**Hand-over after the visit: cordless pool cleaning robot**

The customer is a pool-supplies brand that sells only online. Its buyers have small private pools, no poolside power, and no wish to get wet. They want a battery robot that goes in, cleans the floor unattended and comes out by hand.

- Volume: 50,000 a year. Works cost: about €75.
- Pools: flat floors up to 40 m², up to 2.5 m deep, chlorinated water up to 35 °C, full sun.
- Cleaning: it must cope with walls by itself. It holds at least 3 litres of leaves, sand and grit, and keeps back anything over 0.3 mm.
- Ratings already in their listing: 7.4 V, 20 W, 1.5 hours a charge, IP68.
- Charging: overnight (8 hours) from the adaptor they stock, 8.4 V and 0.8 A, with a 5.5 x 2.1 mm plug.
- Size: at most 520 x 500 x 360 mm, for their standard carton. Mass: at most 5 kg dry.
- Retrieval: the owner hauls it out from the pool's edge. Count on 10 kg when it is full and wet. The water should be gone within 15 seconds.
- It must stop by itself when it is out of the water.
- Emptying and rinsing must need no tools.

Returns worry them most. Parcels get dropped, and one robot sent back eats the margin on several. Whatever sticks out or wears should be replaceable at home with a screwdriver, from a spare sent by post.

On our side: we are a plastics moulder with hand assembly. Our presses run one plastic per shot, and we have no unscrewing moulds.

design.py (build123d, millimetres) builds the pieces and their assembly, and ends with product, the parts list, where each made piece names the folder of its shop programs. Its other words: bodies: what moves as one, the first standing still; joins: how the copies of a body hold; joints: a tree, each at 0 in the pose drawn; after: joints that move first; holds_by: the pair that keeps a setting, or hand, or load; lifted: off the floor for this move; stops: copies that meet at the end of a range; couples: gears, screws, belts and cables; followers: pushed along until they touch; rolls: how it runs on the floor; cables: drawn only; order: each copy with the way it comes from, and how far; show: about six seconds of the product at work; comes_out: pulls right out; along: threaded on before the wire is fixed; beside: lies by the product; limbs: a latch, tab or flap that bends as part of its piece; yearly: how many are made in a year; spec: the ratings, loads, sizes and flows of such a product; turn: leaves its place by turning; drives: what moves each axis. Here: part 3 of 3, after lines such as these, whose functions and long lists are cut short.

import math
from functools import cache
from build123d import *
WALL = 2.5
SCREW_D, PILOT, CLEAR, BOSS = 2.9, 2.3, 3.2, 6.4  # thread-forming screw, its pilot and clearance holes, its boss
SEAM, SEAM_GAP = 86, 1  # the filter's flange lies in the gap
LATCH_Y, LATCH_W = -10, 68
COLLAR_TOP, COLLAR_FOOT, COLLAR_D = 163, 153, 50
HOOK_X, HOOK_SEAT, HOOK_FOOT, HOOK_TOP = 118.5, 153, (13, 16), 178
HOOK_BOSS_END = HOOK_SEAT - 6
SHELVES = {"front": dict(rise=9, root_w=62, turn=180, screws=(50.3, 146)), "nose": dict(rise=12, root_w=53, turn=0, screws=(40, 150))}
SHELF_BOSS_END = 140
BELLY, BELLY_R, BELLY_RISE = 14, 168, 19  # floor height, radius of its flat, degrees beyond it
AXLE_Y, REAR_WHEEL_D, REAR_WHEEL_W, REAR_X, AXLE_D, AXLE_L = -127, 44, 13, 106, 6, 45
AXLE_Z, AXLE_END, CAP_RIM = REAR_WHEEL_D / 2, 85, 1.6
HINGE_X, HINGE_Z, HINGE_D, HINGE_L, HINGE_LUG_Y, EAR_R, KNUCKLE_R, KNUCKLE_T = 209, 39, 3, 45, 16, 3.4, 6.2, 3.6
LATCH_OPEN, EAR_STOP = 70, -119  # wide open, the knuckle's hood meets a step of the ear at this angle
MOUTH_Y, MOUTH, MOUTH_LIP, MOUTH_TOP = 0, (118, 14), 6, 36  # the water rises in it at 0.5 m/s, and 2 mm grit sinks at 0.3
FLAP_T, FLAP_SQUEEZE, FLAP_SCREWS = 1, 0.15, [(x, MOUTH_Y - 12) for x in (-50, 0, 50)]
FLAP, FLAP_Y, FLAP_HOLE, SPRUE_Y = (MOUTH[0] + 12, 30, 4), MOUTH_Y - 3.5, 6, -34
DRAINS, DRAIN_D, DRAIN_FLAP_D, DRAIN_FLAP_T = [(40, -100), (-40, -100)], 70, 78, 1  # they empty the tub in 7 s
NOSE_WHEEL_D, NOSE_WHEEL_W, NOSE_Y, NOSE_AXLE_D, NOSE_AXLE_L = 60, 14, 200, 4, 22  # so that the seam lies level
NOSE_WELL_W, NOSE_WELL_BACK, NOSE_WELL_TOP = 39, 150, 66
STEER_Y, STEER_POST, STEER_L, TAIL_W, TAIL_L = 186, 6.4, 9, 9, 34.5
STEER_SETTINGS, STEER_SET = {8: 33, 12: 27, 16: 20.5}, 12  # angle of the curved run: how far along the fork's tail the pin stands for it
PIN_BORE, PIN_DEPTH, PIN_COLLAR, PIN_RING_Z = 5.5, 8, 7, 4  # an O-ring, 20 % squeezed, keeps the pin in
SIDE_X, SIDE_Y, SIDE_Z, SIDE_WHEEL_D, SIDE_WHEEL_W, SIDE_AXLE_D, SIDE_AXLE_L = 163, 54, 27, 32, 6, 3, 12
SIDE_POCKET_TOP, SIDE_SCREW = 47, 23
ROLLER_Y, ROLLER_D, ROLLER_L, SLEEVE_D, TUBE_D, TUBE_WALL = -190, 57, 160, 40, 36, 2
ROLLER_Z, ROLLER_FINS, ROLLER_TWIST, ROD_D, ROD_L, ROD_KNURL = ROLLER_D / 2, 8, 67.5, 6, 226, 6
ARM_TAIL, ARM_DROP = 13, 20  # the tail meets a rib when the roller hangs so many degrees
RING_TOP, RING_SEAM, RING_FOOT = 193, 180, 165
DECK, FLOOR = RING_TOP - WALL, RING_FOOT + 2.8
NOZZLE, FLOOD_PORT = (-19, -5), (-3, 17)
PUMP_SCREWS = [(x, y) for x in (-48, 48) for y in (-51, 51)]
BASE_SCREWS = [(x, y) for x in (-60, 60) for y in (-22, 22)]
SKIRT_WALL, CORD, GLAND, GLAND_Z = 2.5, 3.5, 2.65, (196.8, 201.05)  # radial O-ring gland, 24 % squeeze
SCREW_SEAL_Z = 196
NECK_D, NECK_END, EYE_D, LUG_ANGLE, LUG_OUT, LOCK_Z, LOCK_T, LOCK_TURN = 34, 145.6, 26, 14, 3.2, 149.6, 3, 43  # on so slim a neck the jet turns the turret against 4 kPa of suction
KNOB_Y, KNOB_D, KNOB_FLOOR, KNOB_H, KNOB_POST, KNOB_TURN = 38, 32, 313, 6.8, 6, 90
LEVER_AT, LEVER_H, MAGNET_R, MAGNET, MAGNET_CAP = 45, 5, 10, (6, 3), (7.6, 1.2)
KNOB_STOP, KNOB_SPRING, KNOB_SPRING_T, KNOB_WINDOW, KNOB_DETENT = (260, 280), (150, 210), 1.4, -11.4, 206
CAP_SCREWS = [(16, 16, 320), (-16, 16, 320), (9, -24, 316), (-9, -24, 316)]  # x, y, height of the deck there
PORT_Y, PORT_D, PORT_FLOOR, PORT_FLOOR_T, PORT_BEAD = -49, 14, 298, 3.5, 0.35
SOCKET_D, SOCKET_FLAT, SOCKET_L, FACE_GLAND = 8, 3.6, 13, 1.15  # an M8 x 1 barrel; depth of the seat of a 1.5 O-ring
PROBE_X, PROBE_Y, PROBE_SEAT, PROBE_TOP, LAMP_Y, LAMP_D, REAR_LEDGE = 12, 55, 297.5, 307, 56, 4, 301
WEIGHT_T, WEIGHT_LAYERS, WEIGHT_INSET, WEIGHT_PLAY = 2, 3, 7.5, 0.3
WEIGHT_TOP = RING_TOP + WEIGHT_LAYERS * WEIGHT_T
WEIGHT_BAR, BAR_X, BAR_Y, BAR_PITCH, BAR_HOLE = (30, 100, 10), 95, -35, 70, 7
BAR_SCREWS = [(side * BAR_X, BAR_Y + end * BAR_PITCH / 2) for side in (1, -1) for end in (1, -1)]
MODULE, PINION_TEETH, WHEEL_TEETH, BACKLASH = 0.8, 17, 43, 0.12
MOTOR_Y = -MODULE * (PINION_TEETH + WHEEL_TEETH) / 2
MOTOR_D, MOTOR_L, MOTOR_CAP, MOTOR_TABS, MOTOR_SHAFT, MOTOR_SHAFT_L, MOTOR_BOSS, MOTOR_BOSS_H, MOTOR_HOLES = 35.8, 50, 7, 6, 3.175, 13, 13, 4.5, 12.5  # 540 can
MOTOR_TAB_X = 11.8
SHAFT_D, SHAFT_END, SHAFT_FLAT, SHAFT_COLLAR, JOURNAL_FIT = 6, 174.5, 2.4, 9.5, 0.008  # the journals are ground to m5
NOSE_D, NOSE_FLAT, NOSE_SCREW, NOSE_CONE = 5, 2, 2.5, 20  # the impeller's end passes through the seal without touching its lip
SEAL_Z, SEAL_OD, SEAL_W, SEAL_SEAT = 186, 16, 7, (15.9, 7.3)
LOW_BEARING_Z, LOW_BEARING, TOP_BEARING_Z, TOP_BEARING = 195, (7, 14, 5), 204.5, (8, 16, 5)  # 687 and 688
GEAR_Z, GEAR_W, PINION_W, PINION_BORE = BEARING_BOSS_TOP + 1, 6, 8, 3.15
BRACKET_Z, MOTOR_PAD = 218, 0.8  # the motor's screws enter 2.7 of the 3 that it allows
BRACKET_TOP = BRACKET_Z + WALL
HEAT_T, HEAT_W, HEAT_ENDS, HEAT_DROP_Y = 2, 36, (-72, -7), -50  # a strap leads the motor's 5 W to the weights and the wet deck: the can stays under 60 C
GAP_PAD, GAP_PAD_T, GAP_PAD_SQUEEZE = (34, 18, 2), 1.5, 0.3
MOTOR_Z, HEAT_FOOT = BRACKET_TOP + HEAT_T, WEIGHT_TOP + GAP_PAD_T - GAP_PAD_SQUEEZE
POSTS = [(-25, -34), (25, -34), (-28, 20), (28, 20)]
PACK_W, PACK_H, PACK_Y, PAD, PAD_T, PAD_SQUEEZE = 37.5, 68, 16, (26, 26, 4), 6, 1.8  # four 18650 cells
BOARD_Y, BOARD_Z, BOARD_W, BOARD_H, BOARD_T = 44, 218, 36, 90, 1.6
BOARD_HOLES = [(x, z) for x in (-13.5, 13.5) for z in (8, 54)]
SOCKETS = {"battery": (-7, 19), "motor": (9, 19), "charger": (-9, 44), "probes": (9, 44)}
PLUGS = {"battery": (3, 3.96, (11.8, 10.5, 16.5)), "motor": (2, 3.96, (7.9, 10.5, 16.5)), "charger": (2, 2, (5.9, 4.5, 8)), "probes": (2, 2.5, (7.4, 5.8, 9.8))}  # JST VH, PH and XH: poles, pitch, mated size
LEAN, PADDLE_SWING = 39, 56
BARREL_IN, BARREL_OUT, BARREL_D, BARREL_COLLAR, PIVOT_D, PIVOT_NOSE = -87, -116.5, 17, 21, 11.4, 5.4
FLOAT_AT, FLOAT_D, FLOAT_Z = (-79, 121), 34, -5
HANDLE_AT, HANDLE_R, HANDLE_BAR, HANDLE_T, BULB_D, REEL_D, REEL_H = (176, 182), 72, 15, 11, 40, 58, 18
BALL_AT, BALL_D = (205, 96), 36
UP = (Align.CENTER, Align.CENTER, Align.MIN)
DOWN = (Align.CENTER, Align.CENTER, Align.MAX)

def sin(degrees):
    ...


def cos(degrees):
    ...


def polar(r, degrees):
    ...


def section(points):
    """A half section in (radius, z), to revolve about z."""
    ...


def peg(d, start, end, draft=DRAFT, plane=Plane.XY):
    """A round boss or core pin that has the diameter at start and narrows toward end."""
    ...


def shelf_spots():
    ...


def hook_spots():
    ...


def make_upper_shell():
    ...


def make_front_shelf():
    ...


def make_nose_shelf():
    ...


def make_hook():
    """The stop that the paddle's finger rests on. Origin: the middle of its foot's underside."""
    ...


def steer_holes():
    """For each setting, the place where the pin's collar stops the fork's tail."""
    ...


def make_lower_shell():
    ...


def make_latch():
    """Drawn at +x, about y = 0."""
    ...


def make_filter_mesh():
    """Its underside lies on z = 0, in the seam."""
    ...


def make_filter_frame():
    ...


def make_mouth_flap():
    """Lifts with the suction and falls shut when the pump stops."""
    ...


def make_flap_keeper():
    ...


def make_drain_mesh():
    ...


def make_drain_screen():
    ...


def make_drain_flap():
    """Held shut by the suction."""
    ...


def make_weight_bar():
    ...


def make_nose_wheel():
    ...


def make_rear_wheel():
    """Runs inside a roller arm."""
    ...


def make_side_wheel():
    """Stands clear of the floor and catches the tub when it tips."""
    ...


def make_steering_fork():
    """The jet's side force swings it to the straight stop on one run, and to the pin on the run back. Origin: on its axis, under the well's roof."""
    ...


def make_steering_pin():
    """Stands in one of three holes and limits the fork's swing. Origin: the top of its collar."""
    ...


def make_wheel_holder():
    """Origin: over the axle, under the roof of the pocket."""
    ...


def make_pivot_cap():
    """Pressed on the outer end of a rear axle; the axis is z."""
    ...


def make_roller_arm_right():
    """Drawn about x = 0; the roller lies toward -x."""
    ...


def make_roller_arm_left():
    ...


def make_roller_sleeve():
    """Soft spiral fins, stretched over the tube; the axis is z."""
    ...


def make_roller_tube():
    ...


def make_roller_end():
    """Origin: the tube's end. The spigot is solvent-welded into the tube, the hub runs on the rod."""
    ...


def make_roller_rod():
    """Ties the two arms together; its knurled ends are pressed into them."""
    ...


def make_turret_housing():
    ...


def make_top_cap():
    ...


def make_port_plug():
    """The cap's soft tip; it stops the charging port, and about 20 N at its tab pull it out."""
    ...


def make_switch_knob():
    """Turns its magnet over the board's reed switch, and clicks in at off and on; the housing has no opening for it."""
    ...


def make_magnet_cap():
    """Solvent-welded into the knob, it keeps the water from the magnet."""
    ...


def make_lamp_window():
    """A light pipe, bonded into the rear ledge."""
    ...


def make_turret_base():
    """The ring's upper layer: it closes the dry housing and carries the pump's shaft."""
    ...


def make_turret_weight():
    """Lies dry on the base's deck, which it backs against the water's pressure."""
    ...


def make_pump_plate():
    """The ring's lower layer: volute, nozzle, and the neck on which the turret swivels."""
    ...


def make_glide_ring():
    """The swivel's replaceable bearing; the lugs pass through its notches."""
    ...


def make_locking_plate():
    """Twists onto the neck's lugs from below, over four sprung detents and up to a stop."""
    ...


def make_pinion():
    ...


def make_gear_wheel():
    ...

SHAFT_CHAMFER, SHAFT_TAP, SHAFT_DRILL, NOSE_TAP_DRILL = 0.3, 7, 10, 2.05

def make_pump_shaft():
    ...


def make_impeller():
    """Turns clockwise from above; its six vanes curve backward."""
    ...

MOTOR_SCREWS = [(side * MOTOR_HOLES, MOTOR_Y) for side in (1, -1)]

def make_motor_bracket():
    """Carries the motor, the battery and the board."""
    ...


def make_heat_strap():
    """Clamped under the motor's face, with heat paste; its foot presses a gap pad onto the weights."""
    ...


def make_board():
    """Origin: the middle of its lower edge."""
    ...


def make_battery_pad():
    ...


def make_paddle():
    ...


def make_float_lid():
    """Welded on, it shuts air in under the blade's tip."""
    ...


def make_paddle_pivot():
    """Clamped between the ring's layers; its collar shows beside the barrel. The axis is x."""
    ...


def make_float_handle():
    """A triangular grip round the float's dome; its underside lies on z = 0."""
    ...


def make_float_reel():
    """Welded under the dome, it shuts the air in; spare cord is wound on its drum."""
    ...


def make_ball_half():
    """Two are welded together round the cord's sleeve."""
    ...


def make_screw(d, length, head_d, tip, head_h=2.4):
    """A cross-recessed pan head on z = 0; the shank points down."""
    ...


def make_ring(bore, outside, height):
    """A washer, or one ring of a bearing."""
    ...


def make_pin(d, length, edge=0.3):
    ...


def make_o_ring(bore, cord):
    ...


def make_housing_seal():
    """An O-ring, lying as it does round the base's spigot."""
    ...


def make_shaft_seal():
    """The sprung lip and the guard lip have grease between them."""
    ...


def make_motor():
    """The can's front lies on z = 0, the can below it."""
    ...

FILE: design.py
def make_motor_shaft():
    with BuildPart() as shaft:
        add(peg(MOTOR_SHAFT, -MOTOR_BOSS_H - 0.9, MOTOR_SHAFT_L, 0))
        chamfer(shaft.edges().group_by(Axis.Z)[-1], 0.2)
    return shaft.part


def make_battery():
    """Four cells in a shrunk sleeve, with their protection board on top."""
    cell = PACK_W / 2
    with BuildPart() as pack:
        with BuildSketch():
            with GridLocations(cell, cell, 2, 2):
                Circle(cell / 2)
            Rectangle(PACK_W - 3, cell)
            Rectangle(cell, PACK_W - 3)
        extrude(amount=PACK_H - 3)
        with BuildSketch(Plane.XY.offset(PACK_H - 3)):
            RectangleRounded(PACK_W - 4, PACK_W - 4, 7)
        extrude(amount=3)
    return pack.part


def make_socket():
    """Charging socket for a 5.5 x 2.1 plug, potted at its back; its flange lies on z = 0, and a flat keeps it from turning."""
    r = SOCKET_D / 2
    with BuildPart() as socket:
        revolve(section([(2.8, 2), (6.4, 2), (6.4, 0), (r, 0), (r, -9), (3.25, -9), (3.25, -SOCKET_L), (0, -SOCKET_L), (0, 0), (1, 0), (1, -7), (2.8, -7)]), Axis.Z)
        with Locations((SOCKET_FLAT + 1, 0, -FACE_GLAND)):
            Box(2, SOCKET_D, SOCKET_L, align=DOWN, mode=Mode.SUBTRACT)
    return socket.part


TAG_T, TAG_BEND, TAG_TAIL = 0.3, 4.5, 7.5


def make_solder_tag():
    """Its tail stands at +x."""
    with BuildPart() as tag:
        with BuildSketch():
            Circle(2.75)
            Rectangle(TAG_BEND, 3, align=(Align.MIN, Align.CENTER))
            Circle(CLEAR / 2, mode=Mode.SUBTRACT)
        extrude(amount=TAG_T)
        with Locations((TAG_BEND, 0)):
            Box(TAG_T, 3, TAG_TAIL, align=(Align.MAX, Align.CENTER, Align.MIN))
        with Locations(Pos(TAG_BEND, 0, TAG_TAIL - 1.5) * Rot(0, 90, 0)):
            Cylinder(0.7, 2, mode=Mode.SUBTRACT)
    return tag.part


def make_gap_pad():
    with BuildPart() as pad:
        with BuildSketch():
            RectangleRounded(*GAP_PAD)
        extrude(amount=GAP_PAD_T)
    return pad.part


def make_socket_nut():
    with BuildPart() as nut:
        with BuildSketch():
            RegularPolygon(6.5, 6, major_radius=False)
            Circle(4, mode=Mode.SUBTRACT)
        extrude(amount=4)
    return nut.part


def make_connector(w, d, h):
    """A keyed header with its latching plug."""
    with BuildPart() as connector:
        Box(w, d, 0.6 * h, align=UP)
        Box(w - 1.4, d - 1.6, h, align=UP)
        with Locations((0, d / 2 - 0.6, 0.4 * h)):
            Box(w / 2, 1.2, 0.5 * h, align=UP)
    return connector.part


# ---------------------------------------------------------------- assembly


def from_above(x, y, z):
    return Pos(x, y, z)


def from_below(x, y, z):
    return Pos(x, y, z) * Rot(180, 0, 0)


def across(x, y, z, side=1):
    """A place whose z axis points along +x, or along -x for side -1."""
    return Pos(x, y, z) * Rot(0, 90 * side, 0)


def on_board(socket):
    return ON_BOARD * Pos(*SOCKETS[socket], BOARD_T)


SIDES = (1, -1)
ON_BOARD = Plane((0, BOARD_Y, BOARD_Z), x_dir=(-1, 0, 0), z_dir=(0, 1, 0)).location
ON_PADDLE = Pos(0, 0, RING_SEAM) * Rot(LEAN, 0, 0)
QUARTER = Rot(0, 0, 90)  # turns a tooth of the pinion into a gap of the wheel
KEEPER_Z = MOUTH_TOP + FLAP_T - FLAP_SQUEEZE
WASHER_T = 0.8
DRAIN_WASHER_Z, STEER_WASHER_Z, BAR_TOP = BELLY - DRAIN_FLAP_T + 0.15 - WASHER_T, NOSE_WELL_TOP + STEER_L, BELLY + WALL + WEIGHT_BAR[2]
ON_KNOB = Pos(0, KNOB_Y, KNOB_FLOOR + 0.1)
PIN_AT = [*steer_holes()[STEER_SET], NOSE_WELL_TOP]

if __name__ == "__main__":
    short_screw, long_screw = make_screw(SCREW_D, 9.5, 5.5, 2.3), make_screw(SCREW_D, 13, 5.5, 2.3)
    motor_screw, washer = make_screw(3, 8, 5.6, 0.4), make_ring(3.2, 9, WASHER_T)
    latch, hook, rear_wheel, side_wheel, holder, cap = make_latch(), make_hook(), make_rear_wheel(), make_side_wheel(), make_wheel_holder(), make_pivot_cap()
    roller_end, ball_half, screw_seal = make_roller_end(), make_ball_half(), make_o_ring(4, 1.5)
    weight_bar, turret_weight = make_weight_bar(), make_turret_weight()
    drain_screen, drain_mesh, drain_flap = make_drain_screen(), make_drain_mesh(), make_drain_flap()
    hinge_pin, rear_axle, side_axle = make_pin(HINGE_D, HINGE_L), make_pin(AXLE_D, AXLE_L), make_pin(SIDE_AXLE_D, SIDE_AXLE_L)
    probe, solder_tag = make_screw(SCREW_D, 9.5, 5.5, 2.3), make_solder_tag()
    assembly = Compound(children=[
        Location() * make_lower_shell(),  # Lower shell-1
        Pos(0, 0, SEAM) * make_filter_frame(),  # Filter frame-1
        Pos(0, 0, SEAM) * make_filter_mesh(),  # Filter mesh-1
        Pos(0, FLAP_Y, MOUTH_TOP) * make_mouth_flap(),  # Mouth flap-1
        Pos(0, FLAP_SCREWS[0][1], KEEPER_Z) * make_flap_keeper(),  # Flap keeper-1
        *[from_above(x, y, KEEPER_Z + WALL) * short_screw for x, y in FLAP_SCREWS],  # Screw
        *[Pos(x, y, BELLY + WALL) * drain_screen for x, y in DRAINS],  # Drain screen
        *[Pos(x, y, BELLY + WALL) * drain_mesh for x, y in DRAINS],  # Drain mesh
        *[Pos(x, y, BELLY - DRAIN_FLAP_T) * drain_flap for x, y in DRAINS],  # Drain flap
        *[Pos(x, y, DRAIN_WASHER_Z) * washer for x, y in DRAINS],  # Washer
        *[from_below(x, y, DRAIN_WASHER_Z) * long_screw for x, y in DRAINS],  # Long screw
        *[Pos(s * BAR_X, BAR_Y, BELLY + WALL) * weight_bar for s in SIDES],  # Weight bar
        *[Pos(x, y, BAR_TOP) * washer for x, y in BAR_SCREWS],  # Washer
        *[from_above(x, y, BAR_TOP + WASHER_T) * short_screw for x, y in BAR_SCREWS],  # Screw
        Pos(0, STEER_Y, NOSE_WELL_TOP) * make_steering_fork(),  # Steering fork-1
        Pos(0, STEER_Y, STEER_WASHER_Z) * washer,  # Washer-7
        from_above(0, STEER_Y, STEER_WASHER_Z + WASHER_T) * short_screw,  # Screw-8
        Pos(*PIN_AT) * make_steering_pin(),  # Steering pin-1
        Pos(*PIN_AT) * Pos(0, 0, PIN_RING_Z) * make_o_ring(3, 1.5),  # Pin friction ring-1
        across(0, NOSE_Y, NOSE_WHEEL_D / 2) * make_nose_wheel(),  # Nose wheel-1
        across(-NOSE_AXLE_L / 2, NOSE_Y, NOSE_WHEEL_D / 2) * make_pin(NOSE_AXLE_D, NOSE_AXLE_L),  # Nose axle-1
        *[Pos(s * SIDE_X, SIDE_Y, SIDE_POCKET_TOP) * holder for s in SIDES],  # Wheel holder
        *[from_below(s * SIDE_X, SIDE_Y - SIDE_SCREW, SIDE_POCKET_TOP - 2.8) * short_screw for s in SIDES],  # Screw
        *[across(s * SIDE_X, SIDE_Y, SIDE_Z) * side_wheel for s in SIDES],  # Side wheel
        *[across(s * SIDE_X - SIDE_AXLE_L / 2, SIDE_Y, SIDE_Z) * side_axle for s in SIDES],  # Side axle
        *[across(s * REAR_X, AXLE_Y, AXLE_Z) * rear_wheel for s in SIDES],  # Rear wheel
        *[across(s * AXLE_END, AXLE_Y, AXLE_Z, s) * rear_axle for s in SIDES],  # Rear axle
        *[across(s * (AXLE_END + AXLE_L - 3.6), AXLE_Y, AXLE_Z, s) * cap for s in SIDES],  # Pivot cap
        Pos(REAR_X, 0, 0) * make_roller_arm_right(),  # Roller arm right-1
        Pos(-REAR_X, 0, 0) * make_roller_arm_left(),  # Roller arm left-1

        across(0, ROLLER_Y, ROLLER_Z) * make_roller_rod(),  # Roller rod-1
        across(0, ROLLER_Y, ROLLER_Z) * make_roller_tube(),  # Roller tube-1
        across(-ROLLER_L / 2, ROLLER_Y, ROLLER_Z) * make_roller_sleeve(),  # Roller sleeve-1
        *[across(s * ROLLER_L / 2, ROLLER_Y, ROLLER_Z, s) * roller_end for s in SIDES],  # Roller end
        *[Pos(0, LATCH_Y) * Rot(0, 0, turn) * latch for turn in (0, 180)],  # Latch
        *[Pos(s * HINGE_X, LATCH_Y + HINGE_L / 2, HINGE_Z) * Rot(90, 0, 0) * hinge_pin for s in SIDES],  # Hinge pin
        Location() * make_upper_shell(),  # Upper shell-1
        Rot(0, 0, SHELVES["front"]["turn"]) * make_front_shelf(),  # Front shelf-1
        Rot(0, 0, SHELVES["nose"]["turn"]) * make_nose_shelf(),  # Nose shelf-1
        *[spot * from_below(0, 0, SHELF_BOSS_END - WALL) * short_screw for spot in shelf_spots()],  # Screw
        *[spot * Pos(0, 0, HOOK_SEAT) * hook for spot in hook_spots()],  # Hook
        *[spot * from_below(0, 0, HOOK_BOSS_END - WALL) * short_screw for spot in hook_spots()],  # Screw
        Location() * make_glide_ring(),  # Glide ring-1
        Location() * make_locking_plate(),  # Locking plate-1
        Location() * make_pump_plate(),  # Pump plate-1
        Location() * make_turret_base(),  # Turret base-1
        *[Pos(0, 0, RING_TOP + k * WEIGHT_T) * turret_weight for k in range(WEIGHT_LAYERS)],  # Turret weight
        Location() * make_turret_housing(),  # Turret housing-1
        *[from_below(x, y, RING_SEAM - 3.5) * long_screw for x, y in PUMP_SCREWS],  # Long screw
        *[from_below(x, y, DECK) * long_screw for x, y in BASE_SCREWS],  # Long screw
        *[Pos(x, y, SCREW_SEAL_Z - FACE_GLAND / 2) * screw_seal for x, y in BASE_SCREWS],  # Screw seal
        Pos(0, 0, sum(GLAND_Z) / 2) * make_housing_seal(),  # Housing seal-1
        from_below(0, 0, SEAL_Z + SEAL_SEAT[1]) * make_shaft_seal(),  # Shaft seal-1
        Pos(0, 0, LOW_BEARING_Z) * make_ring(10.8, *LOW_BEARING[1:]),  # Lower bearing outer ring-1
        Pos(0, 0, LOW_BEARING_Z) * make_ring(LOW_BEARING[0], 10.3, LOW_BEARING[2]),  # Lower bearing inner ring-1
        Pos(0, 0, TOP_BEARING_Z) * make_ring(11.1, *TOP_BEARING[1:]),  # Upper bearing outer ring-1
        Pos(0, 0, TOP_BEARING_Z) * make_ring(TOP_BEARING[0], 10.6, TOP_BEARING[2]),  # Upper bearing inner ring-1
        QUARTER * make_pump_shaft(),  # Pump shaft-1
        Pos(0, 0, GEAR_Z) * QUARTER * make_gear_wheel(),  # Gear wheel-1
        QUARTER * make_impeller(),  # Impeller-1
        from_below(0, 0, SHAFT_END - WALL) * make_screw(NOSE_SCREW, 8, 5, 0.4, 2.1),  # Impeller screw-1
        Location() * make_motor_bracket(),  # Motor bracket-1
        *[from_above(x, y, BRACKET_TOP) * short_screw for x, y in POSTS],  # Screw
        Location() * make_heat_strap(),  # Heat strap-1
        Pos(0, HEAT_ENDS[0] + GAP_PAD[1] / 2, WEIGHT_TOP) * make_gap_pad(),  # Gap pad-1
        from_below(0, MOTOR_Y, MOTOR_Z) * make_motor(),  # Motor-1
        from_below(0, MOTOR_Y, MOTOR_Z) * make_motor_shaft(),  # Motor shaft-1
        *[from_below(x, y, BRACKET_Z - MOTOR_PAD) * motor_screw for x, y in MOTOR_SCREWS],  # Motor screw
        Pos(0, MOTOR_Y, MOTOR_Z - MOTOR_SHAFT_L) * QUARTER * make_pinion(),  # Pinion-1
        Pos(0, PACK_Y, BRACKET_TOP) * make_battery(),  # Battery-1
        Pos(0, PACK_Y, BRACKET_TOP + PACK_H) * make_battery_pad(),  # Battery pad-1
        ON_BOARD * make_board(),  # Board-1
        *[ON_BOARD * Pos(x, y, BOARD_T) * short_screw for x, y in BOARD_HOLES],  # Screw
        on_board("battery") * make_connector(*PLUGS["battery"][2]),  # Battery plug-1
        on_board("motor") * make_connector(*PLUGS["motor"][2]),  # Power plug-1
        on_board("charger") * make_connector(*PLUGS["charger"][2]),  # Charging plug-1
        on_board("probes") * make_connector(*PLUGS["probes"][2]),  # Signal plug-1
        Pos(0, PORT_Y, PORT_FLOOR - FACE_GLAND / 2) * make_o_ring(SOCKET_D, 1.5),  # Socket seal-1
        Pos(0, PORT_Y, PORT_FLOOR) * make_socket(),  # Charging socket-1
        Pos(0, PORT_Y, PORT_FLOOR - PORT_FLOOR_T - 4) * make_socket_nut(),  # Socket nut-1
        *[from_below(s * PROBE_X, PROBE_Y, PROBE_SEAT) * Rot(0, 0, 90 + 90 * s) * solder_tag for s in SIDES],  # Solder tag
        *[from_below(s * PROBE_X, PROBE_Y, PROBE_SEAT - TAG_T) * probe for s in SIDES],  # Water probe
        Pos(0, LAMP_Y, REAR_LEDGE) * make_lamp_window(),  # Lamp window-1
        ON_KNOB * make_switch_knob(),  # Switch knob-1
        ON_KNOB * Pos(*polar(MAGNET_R, LEVER_AT), MAGNET_CAP[1]) * make_pin(*MAGNET, 0.15),  # Magnet-1
        ON_KNOB * Pos(*polar(MAGNET_R, LEVER_AT)) * make_magnet_cap(),  # Magnet cap-1
        Location() * make_top_cap(),  # Top cap-1
        *[from_above(x, y, deck + 2.4) * short_screw for x, y, deck in CAP_SCREWS],  # Screw
        Location() * make_port_plug(),  # Port plug-1
        Pos(0, 0, RING_SEAM) * make_paddle_pivot(),  # Paddle pivot-1
        ON_PADDLE * make_paddle(),  # Paddle-1
        ON_PADDLE * Pos(*FLOAT_AT, FLOAT_Z) * make_float_lid(),  # Float lid-1
        across(BARREL_OUT + 2.7, 0, RING_SEAM, -1) * make_ring(3.2, 7, 0.5),  # Paddle washer-1
        across(BARREL_OUT + 2.2, 0, RING_SEAM, -1) * short_screw,  # Screw-29
        Pos(*HANDLE_AT) * make_float_reel(),  # Float reel-1
        Pos(*HANDLE_AT, REEL_H) * Rot(0, 0, 40) * make_float_handle(),  # Float handle-1
        *[Pos(*BALL_AT, BALL_D / 2) * Rot(90 * s, 0, 0) * ball_half for s in SIDES],  # Ball half
    ])

# ---------------------------------------------------------------- product

WHITE, MAGENTA, GREY = "#eeeeec plastic", "#c41e58 plastic", "#55585c plastic"
X, Y, Z = [1, 0, 0], [0, 1, 0], [0, 0, 1]
LEFT, AFT, BELOW = [-1, 0, 0], [0, -1, 0], [0, 0, -1]
SCREW_COUNTS = {"flap": 3, "bars": 4, "steering": 1, "holders": 2, "shelves": 4, "hooks": 2, "bracket": 4, "board": 4, "cap": 4, "paddle": 1}  # in the assembly's order
RATIO = WHEEL_TEETH / PINION_TEETH
MOTOR_NAME = "small brushed DC motor 540, 7.4 V 20 W, 7000 rpm"  # the 540 can with a slow winding, made to order
LOW_BEARING_NAME = "ball bearing 687-2RS, 7 x 14 x 5, stainless"
MOTOR_RATED, MOTOR_RPM, GEAR_EFFICIENCY = 0.024, 6000, 0.92  # N m, under load
RATED_AMPS, LIMIT_AMPS = 2.7, 6  # the board's current limit sets the peak torque
STEER_AT, PADDLE_AT, LIP_LIFT, ARM_RANGE = [0, STEER_Y, NOSE_WELL_TOP], [BARREL_IN, 0, RING_SEAM], 5, [-3, ARM_DROP]


def made(name, material, finish, **more):
    return {name: {"folder": name.lower().replace(" ", "_"), "material": material, "finish": finish, **more}}


def stainless(name):
    return {"bought": name, "material": "stainless steel 316", "finish": "stainless steel"}


def copies(name, *numbers):
    return [f"{name}-{n}" for n in numbers]


def screws(*places):
    """The copies of the short screw at these places."""
    all_places = [place for place, count in SCREW_COUNTS.items() for _ in range(count)]
    return [f"Screw-{n}" for n, place in enumerate(all_places, 1) if place in places]


def put(names, way=None, travel=0):
    names = [names] if isinstance(names, str) else names
    return {"put": names, "from": way, "travel": travel} if way else {"put": names}


def hinge(name, on, at, axis=X, **more):
    return {"name": name, "type": "hinge", "on": on, "moves": name, "at": at, "axis": axis, **more}


def lead(d, finish, start, heading, way, socket, pole, dip=0):
    """A wire inside the turret, from its terminal to one pole of a plug on the board; it may bend into the plug from above or below."""
    (x, z), (poles, pitch, size) = SOCKETS[socket], PLUGS[socket]
    end = [-x + pole * pitch * (poles - 1) / 2, BOARD_Y + BOARD_T + size[2], BOARD_Z + z]
    points = [start, *way, *([[end[0], end[1] + abs(dip), end[2] + dip]] if dip else []), end]
    ways = [heading, *(list((Vector(*b) - Vector(*a)).normalized()) for a, b in zip(points, points[2:])), AFT]
    if dip:
        ways[-2] = BELOW if dip > 0 else Z
    return {"d": d, "finish": finish, "through": [["turret", p, w] for p, w in zip(points, ways)]}


WEIGHTS = copies("Turret weight", *range(1, WEIGHT_LAYERS + 1))
LEADS = {1: "red plastic", -1: "black plastic"}
LATCHES = [("right latch", 1, "Latch-1"), ("left latch", -1, "Latch-2")]
BOARD_PLUGS = ["Battery plug-1", "Power plug-1", "Charging plug-1", "Signal plug-1"]
SPRING_ROOT, SPRING_LIFT = polar((KNOB_D - KNOB_SPRING_T) / 2, KNOB_SPRING[0]), 4.2

product = {
    "name": "Cordless pool cleaning robot",
    "yearly": 50000,
    "pieces": {
        **made("Lower shell", "ASA", WHITE),
        **made("Upper shell", "ASA", WHITE),
        **made("Front shelf", "ASA", WHITE),
        **made("Nose shelf", "ASA", WHITE),
        **made("Latch", "acetal (POM)", MAGENTA),
        **made("Hook", "ASA", MAGENTA),
        **made("Filter frame", "PP", GREY),
        **made("Filter mesh", "fabric", "light grey fabric"),  # woven polyester, 250 micron; both meshes are drawn as closed sheets
        **made("Mouth flap", "silicone", "light grey rubber"),
        **made("Flap keeper", "ASA", WHITE),
        **made("Drain screen", "PP", GREY),
        **made("Drain mesh", "fabric", "light grey fabric"),
        **made("Drain flap", "silicone", "light grey rubber"),
        **made("Weight bar", "stainless steel 316", "stainless steel"),
        **made("Steering fork", "acetal (POM)", WHITE),
        **made("Steering pin", "acetal (POM)", MAGENTA),
        **made("Nose wheel", "PP", MAGENTA),
        **made("Rear wheel", "PP", MAGENTA),
        **made("Side wheel", "PP", MAGENTA),
        **made("Wheel holder", "acetal (POM)", WHITE),
        **made("Pivot cap", "ASA", WHITE),
        **made("Roller arm right", "PP", MAGENTA),
        **made("Roller arm left", "PP", MAGENTA),
        **made("Roller rod", "stainless steel 316", "stainless steel"),
        **made("Roller tube", "PVC", GREY),
        **made("Roller sleeve", "silicone", "#c41e58 rubber"),
        **made("Roller end", "ASA", MAGENTA),
        **made("Glide ring", "acetal (POM)", GREY),
        **made("Locking plate", "acetal (POM)", WHITE),
        **made("Pump plate", "ASA", MAGENTA),
        **made("Turret base", "ASA", MAGENTA),
        **made("Turret weight", "galvanised steel DX51D", "zinc steel"),
        **made("Turret housing", "ASA", WHITE),
        **made("Top cap", "ASA", MAGENTA),
        **made("Port plug", "TPE", "#c41e58 rubber"),
        **made("Switch knob", "ASA", WHITE),
        **made("Magnet cap", "ASA", WHITE),
        **made("Lamp window", "PC", "clear"),
        **made("Pump shaft", "stainless steel 316", "stainless steel", threads=[{"male": False, "d": NOSE_SCREW, "pitch": 0.45, "from": [0, 0, SHAFT_END], "to": [0, 0, SHAFT_END + SHAFT_TAP]}]),
        **made("Pinion", "brass C360", "brass"),
        **made("Gear wheel", "acetal (POM)", WHITE),
        **made("Impeller", "PP-GF30", GREY),
        **made("Motor bracket", "PC-ABS", GREY),
        **made("Heat strap", "aluminium 1050-H14", "aluminium"),
        **made("Board", "FR4", "green"),
        **made("Battery pad", "foam", "black foam"),
        **made("Paddle", "ASA", WHITE),
        **made("Float lid", "ASA", WHITE),
        **made("Paddle pivot", "acetal (POM)", WHITE),
        **made("Float handle", "PP", MAGENTA),
        **made("Float reel", "PP", MAGENTA),
        **made("Ball half", "PP", MAGENTA),
        "Screw": stainless("TAPPING 2.9x9.5"),
        "Long screw": stainless("TAPPING 2.9x13"),
        "Impeller screw": stainless("ISO7045 M2.5x8"),  # with a locking patch
        "Motor screw": {"bought": "ISO7045 M3x8"},  # with a locking patch
        "Washer": stainless("large washer ISO7093 M3, 9 x 0.8, A4"),
        "Paddle washer": stainless("ISO7089 M3"),
        "Hinge pin": stainless(f"knurled-end pin {HINGE_D} x {HINGE_L}, A4"),
        "Rear axle": stainless(f"pin {AXLE_D} x {AXLE_L}, knurled at both ends, A4"),
        "Nose axle": stainless(f"knurled-end pin {NOSE_AXLE_D} x {NOSE_AXLE_L}, A4"),
        "Side axle": stainless(f"knurled-end pin {SIDE_AXLE_D} x {SIDE_AXLE_L}, A4"),
        "Water probe": stainless("TAPPING 2.9x9.5"),
        "Solder tag": {"bought": "solder tag M3, tail bent up 90 deg", "material": "brass, tinned", "finish": "tinned", "grams": 0.1},  # soldered to its lead on the bench
        "Housing seal": {"bought": "O-ring 152 x 3.5, EPDM", "material": "rubber EPDM", "finish": "black rubber", "grams": 5.5},
        "Screw seal": {"bought": "ORING 4x1.5", "material": "rubber EPDM"},
        "Pin friction ring": {"bought": "ORING 3x1.5", "material": "rubber EPDM"},
        "Socket seal": {"bought": "ORING 8x1.5", "material": "rubber EPDM"},
        "Shaft seal": {"bought": "rotary shaft seal 6 x 16 x 7, type AS (two lips), FKM, stainless spring", "material": "rubber FKM", "finish": "black rubber", "grams": 2},
        "Lower bearing outer ring": {"bought": LOW_BEARING_NAME, "material": "stainless steel 420", "finish": "stainless steel", "grams": 1.7},
        "Lower bearing inner ring": {"bought": LOW_BEARING_NAME, "material": "stainless steel 420", "finish": "stainless steel", "grams": 1.2},
        "Upper bearing outer ring": {"bought": "BEARING 688"},
        "Upper bearing inner ring": {"bought": "BEARING 688"},
        "Gap pad": {"bought": "thermal gap pad 34 x 18 x 1.5, 3 W/mK, self-adhesive", "material": "silicone", "finish": "light grey rubber", "grams": 2.5},
        "Motor": {"bought": MOTOR_NAME, "material": "steel", "finish": "zinc steel", "grams": 158, "threads": [{"male": False, "d": 3, "pitch": 0.5, "from": [s * MOTOR_HOLES, 0, 0], "to": [s * MOTOR_HOLES, 0, -3]} for s in SIDES]},
        "Motor shaft": {"bought": MOTOR_NAME, "material": "steel", "finish": "steel", "grams": 1},
        "Battery": {"bought": "Li-ion battery pack 2S2P 18650, 7.4 V 5000 mAh, with protection board and thermistor", "finish": "blue plastic", "grams": 190},
        "Battery plug": {"bought": "JST VH connector, 3 poles, 10 A, header and plug", "material": "PA6", "finish": "white plastic", "grams": 2.2},
        "Charging plug": {"bought": "JST PH connector, 2 poles, 2 A, header and plug", "material": "PA6", "finish": "white plastic", "grams": 0.3},
        "Power plug": {"bought": "JST VH connector, 2 poles, 10 A, header and plug", "material": "PA6", "finish": "white plastic", "grams": 1.5},
        "Signal plug": {"bought": "JST XH connector, 2 poles, 3 A, header and plug", "material": "PA6", "finish": "white plastic", "grams": 0.6},
        "Charging socket": {
            "bought": "sealed DC jack 5.5 x 2.1, IP68, M8 x 1, with potted leads", "material": "brass", "finish": "nickel", "grams": 4,
            "threads": [{"male": True, "d": SOCKET_D, "pitch": 1, "from": [0, 0, -2], "to": [0, 0, -9]}],
        },
        "Socket nut": {"bought": "ISO4035 M8x1"},
        "Magnet": {"bought": "MAGNET 6x3"},
    },
    "bodies": {
        "frame": ["Lower shell-1"],
        "lid": ["Upper shell-1", "Front shelf-1", "Nose shelf-1", "Hook-1", "Hook-2", "Glide ring-1", *screws("shelves", "hooks")],
        "turret": [
            "Turret base-1", "Pump plate-1", "Locking plate-1", "Turret housing-1", "Housing seal-1", "Shaft seal-1", "Lower bearing outer ring-1", "Upper bearing outer ring-1",
            "Motor bracket-1", "Motor-1", "Heat strap-1", "Gap pad-1", "Battery-1", "Battery pad-1", "Board-1", *BOARD_PLUGS, "Charging socket-1", "Socket seal-1", "Socket nut-1", "Lamp window-1", "Top cap-1", "Port plug-1",
            "Paddle pivot-1", "Paddle washer-1", *WEIGHTS, *screws("bracket", "board", "cap", "paddle"), *copies("Long screw", *range(3, 11)), *copies("Screw seal", 1, 2, 3, 4),
            *(name for piece in ("Motor screw", "Solder tag", "Water probe") for name in copies(piece, 1, 2)),
        ],
        "impeller": ["Pump shaft-1", "Impeller-1", "Impeller screw-1", "Gear wheel-1", "Lower bearing inner ring-1", "Upper bearing inner ring-1"],
        "rotor": ["Motor shaft-1", "Pinion-1"],
        "paddle": ["Paddle-1", "Float lid-1"],
        "switch": ["Switch knob-1", "Magnet-1", "Magnet cap-1"],
        "roller arms": ["Roller arm right-1", "Roller arm left-1", "Roller rod-1"],
        "roller": ["Roller tube-1", "Roller sleeve-1", "Roller end-1", "Roller end-2"],
        "steering": ["Steering fork-1", "Nose axle-1", "Washer-7", *screws("steering")],
        "steering pin": ["Steering pin-1", "Pin friction ring-1"],
        "nose wheel": ["Nose wheel-1"],
        "right wheel": ["Rear wheel-1"],
        "left wheel": ["Rear wheel-2"],
        "right side wheel": ["Side wheel-1"],
        "left side wheel": ["Side wheel-2"],
        **{name: [copy, f"Hinge pin-{n}"] for n, (name, _, copy) in enumerate(LATCHES, 1)},
    },
    "joins": [
        ["Filter mesh-1", "Filter frame-1", "overmould"],
        *([f"Drain mesh-{n}", f"Drain screen-{n}", "overmould"] for n in (1, 2)),
        ["Filter frame-1", "Lower shell-1", "rests"],
        *([f"{a}-{n}", f"{b}-{n}", "press"] for n in (1, 2) for a, b in (("Side axle", "Wheel holder"), ("Pivot cap", "Rear axle"), ("Hinge pin", "Latch"))),
        *([f"Rear axle-{n}", "Lower shell-1", "press"] for n in (1, 2)),
        *([f"Water probe-{n}", "Turret housing-1", "glue"] for n in (1, 2)),  # potted in epoxy
        *([weight, under, "glue"] for weight, under in zip(WEIGHTS, ["Turret base-1", *WEIGHTS])),
        *([plug, "Board-1", "solder"] for plug in BOARD_PLUGS),  # only the header is soldered; its plug latches in it
        *([f"Roller end-{n}", "Roller tube-1", "glue"] for n in (1, 2)),
        ["Nose axle-1", "Steering fork-1", "press"],
        ["Roller rod-1", "Roller arm right-1", "press"],
        ["Roller rod-1", "Roller arm left-1", "press"],
        ["Roller sleeve-1", "Roller tube-1", "press"],  # stretched on
        ["Locking plate-1", "Pump plate-1", "snap"],  # a twist lock: the lugs carry it, and a detent keeps it from turning back
        ["Shaft seal-1", "Turret base-1", "press"],
        ["Lower bearing outer ring-1", "Turret base-1", "press"],
        ["Upper bearing outer ring-1", "Turret base-1", "press"],
        ["Lower bearing inner ring-1", "Pump shaft-1", "press"],
        ["Upper bearing inner ring-1", "Pump shaft-1", "press"],
        ["Gear wheel-1", "Pump shaft-1", "press"],
        ["Pinion-1", "Motor shaft-1", "press"],
        ["Battery pad-1", "Battery-1", "glue"],
        ["Gap pad-1", WEIGHTS[-1], "glue"],
        ["Lamp window-1", "Turret housing-1", "glue"],
        ["Port plug-1", "Turret housing-1", "press"],  # a soft stopper, pulled out by hand for charging
        ["Magnet-1", "Switch knob-1", "glue"],
        ["Magnet cap-1", "Switch knob-1", "glue"],
        ["Float lid-1", "Paddle-1", "weld"],  # ultrasonic
        ["Float handle-1", "Float reel-1", "weld"],  # hot plate, like the ball
        ["Ball half-1", "Ball half-2", "weld"],
    ],
    "joints": [
        # The lid has no guide: unlatched, it is lifted off by the turret's grip
        {"name": "lid", "type": "slide", "on": "frame", "moves": "lid", "at": [0, 0, SEAM], "axis": Z, "range": [0, 40], "comes_out": True, "holds_by": "hand", "after": {name: LATCH_OPEN for name, _, _ in LATCHES}},
        hinge("turret", "lid", [0, 0, COLLAR_TOP], Z, after={"paddle": PADDLE_SWING}, holds_by="load"),
        hinge("impeller", "turret", [0, 0, LOW_BEARING_Z], BELOW),
        hinge("rotor", "turret", [0, MOTOR_Y, MOTOR_Z], BELOW),
        hinge("paddle", "turret", PADDLE_AT, range=[0, PADDLE_SWING], holds_by="load"),
        hinge("switch", "turret", [0, KNOB_Y, KNOB_FLOOR], Z, range=[0, KNOB_TURN], holds_by=["Switch knob-1", "Turret housing-1"]),
        hinge("roller arms", "frame", [0, AXLE_Y, AXLE_Z], range=ARM_RANGE, holds_by="load", lifted=True),
        hinge("roller", "roller arms", [0, ROLLER_Y, ROLLER_Z]),
        hinge("steering", "frame", STEER_AT, Z, range=[0, STEER_SET], holds_by="load"),
        {"name": "steering pin", "type": "slide", "on": "frame", "moves": "steering pin", "at": PIN_AT, "axis": BELOW, "range": [0, 40], "comes_out": True, "lifted": True, "holds_by": ["Pin friction ring-1", "Lower shell-1"]},
        hinge("nose wheel", "steering", [0, NOSE_Y, NOSE_WHEEL_D / 2]),
        *(hinge(f"{name} wheel", "frame", [s * REAR_X, AXLE_Y, AXLE_Z]) for name, s in (("right", 1), ("left", -1))),
        *(hinge(f"{name} side wheel", "frame", [s * SIDE_X, SIDE_Y, SIDE_Z]) for name, s in (("right", 1), ("left", -1))),
        *(hinge(name, "frame", [s * HINGE_X, LATCH_Y, HINGE_Z], [0, s, 0], range=[0, LATCH_OPEN], after={f"{name} lip": LIP_LIFT}, holds_by=[copy, "Upper shell-1"]) for name, s, copy in LATCHES),
    ],
    "limbs": [
        *({"name": f"{name} lip", "of": copy, "box": [[185, -40, 101], [225, 40, 128]], "at": [s * 219.3, LATCH_Y, 101], "axis": [0, s, 0], "range": [0, LIP_LIFT]} for name, s, copy in LATCHES),
        {"name": "mouth flap", "of": "Mouth flap-1", "box": [[-70, -2, -1], [70, 20, 3]], "at": [0, FLAP_Y - 2, MOUTH_TOP + FLAP_T / 2], "axis": X, "range": [0, 45]},
        {"name": "switch spring", "of": "Switch knob-1", "box": [[-18, -8.5, -1], [KNOB_WINDOW - 0.6, SPRING_ROOT[1] - 0.8, 8]], "at": [SPRING_ROOT[0], KNOB_Y + SPRING_ROOT[1], KNOB_FLOOR + KNOB_H / 2], "axis": Z, "range": [0, SPRING_LIFT]},
    ],
    "stops": [
        *({"joint": "paddle", "at": at, "between": ["Paddle-1", "Paddle pivot-1"]} for at in (0, PADDLE_SWING)),
        *({"joint": "switch", "at": at, "between": ["Switch knob-1", "Turret housing-1"]} for at in (0, KNOB_TURN)),
        *({"joint": "steering", "at": at, "between": ["Steering fork-1", stop]} for at, stop in ((0, "Lower shell-1"), (STEER_SET, "Steering pin-1"))),
        *({"joint": "roller arms", "at": at, "between": ["Roller arm right-1", "Lower shell-1"]} for at in ARM_RANGE),
        *({"joint": name, "at": LATCH_OPEN, "between": [copy, "Lower shell-1"]} for name, _, copy in LATCHES),
    ],
    "followers": [{"joint": "switch spring", "between": ["Switch knob-1", "Turret housing-1"], "toward": -1}],
    "couples": [{"follows": "rotor", "drive": "impeller", "ratio": -RATIO, "between": ["Pinion-1", "Gear wheel-1"]}],
    "drives": [{"joint": "impeller", "by": ["Motor-1", "Motor shaft-1"], "rated": round(MOTOR_RATED * RATIO * GEAR_EFFICIENCY, 3), "peak": round(MOTOR_RATED * LIMIT_AMPS / RATED_AMPS * RATIO * GEAR_EFFICIENCY, 2), "speed": round(6 * MOTOR_RPM / RATIO)}],
    "rolls": {"along": AFT, "wheels": [["nose wheel", "Nose wheel-1"], ["right wheel", "Rear wheel-1"], ["left wheel", "Rear wheel-2"], ["roller", "Roller sleeve-1"]]},
    "beside": ["Float reel-1", "Float handle-1", "Ball half-1", "Ball half-2"],
    # Rails: the pack gives 7.4 V, 2.7 A running and 6 A at most, through J1 and an 8 A fuse; from the reed switch or the charger, through 33 ohm, a regulator makes 5 V, 20 mA, for the controller and the lamp.
    # Motor: low-side MOSFET with a freewheel diode, J2, 0.75 mm2 leads. A shunt limits each pulse to 6 A; after 2 s over 3.5 A the controller stops, and tries again later.
    # It also stops when the knob is off, the probes (J4) are dry, or the pack is low or over 55 C; the pack's thermistor comes in on J1's third pole.
    # Charger: a standard 8.4 V, 0.8 A Li-ion adaptor, through J3 and two MOSFETs, which otherwise keep the socket dead. The controller closes them only between 0 and 45 C
    # and under 8.5 V at the socket, and opens them when the pack is full; the lamp blinks while it charges.
    # No wire crosses the swivel, and no two plugs are alike. The leads of socket and probes lie in loops, so that they are plugged with the housing lifted.
    "cables": [
        *(lead(1.8, colour, [PACK_W / 2, PACK_Y + 9.5, BRACKET_TOP + 40 + 2.2 * pole], X, [[28 + pole, 36, 261 + 2 * pole], [23 + 2 * pole, 55, 257 + 2 * pole], [12 + 3 * pole, 65, 252 + pole]], "battery", pole, 6) for pole, colour in {**LEADS, 0: "white plastic"}.items()),
        *(lead(1.8, colour, [s * MOTOR_TAB_X, MOTOR_Y, MOTOR_Z + MOTOR_L + 5], [s, 0, 0], [[s * 25, -10, 270], [s * 29, 22, 246], [s * 27, 48, 224], [s * 12 - 6, 64, 220]], "motor", s, -7) for s, colour in LEADS.items()),
        *(lead(1.3, colour, [pole * 1.5, PORT_Y, PORT_FLOOR - SOCKET_L], BELOW, [[11 + pole, -40 - pole, 280], [23 + pole, -16, 278], [32 + pole, -6, 252], [34 + pole, 9, 232], [35 + pole, 26, 250], [28 + pole, 40, 270], [21 + pole, 53, 270], [15 + pole, 59 + pole, 264]], "charger", pole) for pole, colour in LEADS.items()),
        *(lead(1.1, "yellow plastic", [s * (PROBE_X - TAG_BEND + TAG_T / 2), PROBE_Y, PROBE_SEAT - TAG_TAIL + 1], BELOW, [[s * 5 - 9, 56 + s, 281], [s - 26, 42, 278], [s - 26, 12, 277], [s - 29, -6, 268], [s - 32, 10, 260], [s - 31, 38, 264], [s - 23, 55, 267], [s - 15, 61, 264]], "probes", s) for s in SIDES),
        # The float's braided cord is 4 m long and tied to the turret's eye for use; only a short length is drawn
        {"d": 2, "finish": "white rubber", "through": [["frame", [HANDLE_AT[0] + BULB_D / 2 + 1.5, HANDLE_AT[1], 8], AFT], ["frame", [BALL_AT[0], BALL_AT[1] + BALL_D / 2, BALL_D / 2], AFT], ["frame", [BALL_AT[0], BALL_AT[1] - BALL_D / 2 - 3, BALL_D / 2], AFT]]},
    ],
    # Screen and frame are moulded onto their meshes, O-rings are stretched on, and the leads are plugged just before the housing is closed
    "order": [
        put("Lower shell-1"),
        put("Mouth flap-1", Z, 50), put("Flap keeper-1", Z, 50), put(screws("flap"), Z, 50),
        *(step for n in (1, 2) for step in (
            {"group": f"drain screen {n}", "steps": [put(f"Drain mesh-{n}"), put(f"Drain screen-{n}", Z, 10)]},
            put(f"@drain screen {n}", Z, 80),
        )),
        put(copies("Drain flap", 1, 2), BELOW, 20), put(copies("Washer", 1, 2), BELOW, 20), put(copies("Long screw", 1, 2), BELOW, 25),
        put(copies("Weight bar", 1, 2), Z, 80), put(copies("Washer", 3, 4, 5, 6), Z, 70), put(screws("bars"), Z, 70),
        {"group": "steering", "steps": [put("Steering fork-1"), put("Nose wheel-1", BELOW, 50), put("Nose axle-1", X, 30)]},
        put("@steering", BELOW, 70), put("Washer-7", Z, 20), put(screws("steering"), Z, 25),
        {"group": "steering pin", "steps": [put("Steering pin-1"), put("Pin friction ring-1", Z, 12)]}, put("@steering pin", BELOW, 70),
        {"group": "roller", "steps": [
            put("Roller tube-1"), put("Roller sleeve-1", X, 170), put("Roller end-1", X, 20), put("Roller end-2", LEFT, 20), put("Roller rod-1", X, 220),
            put("Roller arm right-1", X, 25), put("Roller arm left-1", LEFT, 25),
        ]},
        put("@roller", BELOW, 60), put(copies("Rear wheel", 1, 2), BELOW, 50),
        put("Rear axle-1", X, 50), put("Rear axle-2", LEFT, 50), put("Pivot cap-1", X, 15), put("Pivot cap-2", LEFT, 15),
        *(step for n in (1, 2) for step in (
            {"group": f"side wheel {n}", "steps": [put(f"Wheel holder-{n}"), put(f"Side wheel-{n}", BELOW, 30), put(f"Side axle-{n}", X, 20)]},
            put(f"@side wheel {n}", BELOW, 50),
        )),
        put(screws("holders"), BELOW, 55),
        {"group": "filter", "steps": [put("Filter mesh-1"), put("Filter frame-1", Z, 15)]},
        put("@filter", Z, 20),
        {"group": "lid", "steps": [
            put("Upper shell-1"), put(["Front shelf-1", "Nose shelf-1"], Z, 60), put(copies("Hook", 1, 2), Z, 20), put(screws("shelves", "hooks"), BELOW, 70), put("Glide ring-1", Z, 20),
            {"group": "turret", "steps": [
                # The lower bearing's inner ring is backed through the empty seal seat as the shaft goes in; the seal follows over the shaft's cone
                put("Turret base-1"), put(["Lower bearing outer ring-1", "Lower bearing inner ring-1"], Z, 25), *(put(weight, Z, 30) for weight in WEIGHTS),
                {"group": "shaft", "steps": [put("Pump shaft-1"), put(["Upper bearing outer ring-1", "Upper bearing inner ring-1"], BELOW, 40), put("Gear wheel-1", Z, 15)]},
                put("@shaft", Z, 50), put("Shaft seal-1", BELOW, 25), put("Gap pad-1", Z, 25),
                {"group": "drive", "steps": [
                    put("Motor bracket-1"), put("Heat strap-1", Z, 85), put(["Motor-1", "Motor shaft-1"], Z, 80), put(copies("Motor screw", 1, 2), BELOW, 25), put("Pinion-1", BELOW, 25),
                    {"group": "board", "steps": [put("Board-1"), put(BOARD_PLUGS, Y, 10)]},
                    put("@board", Y, 20), put(screws("board"), Y, 20),
                ]},
                put("@drive", Z, 30), put(screws("bracket"), Z, 100), put("Battery-1", Z, 100), put("Battery pad-1", Z, 30),
                put(copies("Screw seal", 1, 2, 3, 4), Z, 20), put("Housing seal-1", Z, 120),
                {"group": "housing", "steps": [
                    put("Turret housing-1"), put("Socket seal-1", Z, 30), put("Charging socket-1", Z, 40), put("Socket nut-1", BELOW, 110),
                    put(copies("Solder tag", 1, 2), BELOW, 110), put(copies("Water probe", 1, 2), BELOW, 120), put("Lamp window-1", Z, 35),
                    {"group": "knob", "steps": [put("Switch knob-1"), put("Magnet-1", BELOW, 10), put("Magnet cap-1", BELOW, 10)]}, put("@knob", Z, 12),
                    put("Port plug-1", Z, 25), put("Top cap-1", Z, 15), put(screws("cap"), Z, 20),
                ]},
                put("@housing", Z, 125), put(copies("Long screw", 7, 8, 9, 10), BELOW, 30), put("Impeller-1", BELOW, 20), put("Impeller screw-1", BELOW, 20),
                put("Paddle pivot-1", BELOW, 20), put("Pump plate-1", BELOW, 30), put(copies("Long screw", 3, 4, 5, 6), BELOW, 30),
                {"group": "paddle", "steps": [put("Paddle-1"), put("Float lid-1", [0, sin(LEAN), -cos(LEAN)], 10)]},
                put("@paddle", LEFT, 40), put("Paddle washer-1", LEFT, 20), put(screws("paddle"), LEFT, 25),
            ]},
            put("@turret", Z, 80),
            {"put": ["Locking plate-1"], "turn": {"at": [0, 0, LOCK_Z], "axis": Z, "angle": -LOCK_TURN}, "from": BELOW, "travel": 70},
        ]},
        put("@lid", Z, 30),
        put("Latch-1", [cos(50), 0, sin(50)], 50), put("Latch-2", [-cos(50), 0, sin(50)], 50), put(copies("Hinge pin", 1, 2), Y, 90),
        {"group": "handle", "steps": [put("Float reel-1"), put("Float handle-1", Z, 15)]}, put("@handle", X, 80),
        {"group": "ball", "steps": [put("Ball half-1"), put("Ball half-2", Y, 15)]}, put("@ball", X, 60),
    ],
    "show": [
        {"move": {"switch": KNOB_TURN}, "light": True, "seconds": 0.4},
        {"move": {"roll": 260, "impeller": 1440}, "seconds": 1.8, "steady": True},
        {"move": {"paddle": PADDLE_SWING, "impeller": 1920}, "seconds": 0.6},
        {"move": {"turret": 150, "impeller": 2720}, "seconds": 1},
        {"move": {"turret": 180, "paddle": 0, "steering": STEER_SET, "impeller": 3200}, "seconds": 0.6},
        {"move": {"roll": 0, "impeller": 4640}, "seconds": 1.8, "steady": True},
    ],
    "spec": {
        "size": [440, 440, 320],
        "grams": 4000,
        "volts": 7.4, "watts": 20, "ip": 68, "run_hours": 1.5,
        # The water comes in by mouth, flap and mesh; this flow starts behind the mesh
        "flows": [{"of": "water", "bar": 0.1, "in": [0, 0, NECK_END + 2], "out": [sum(NOZZLE) / 2, 82, RING_SEAM], "bore": 8}],
    },
}
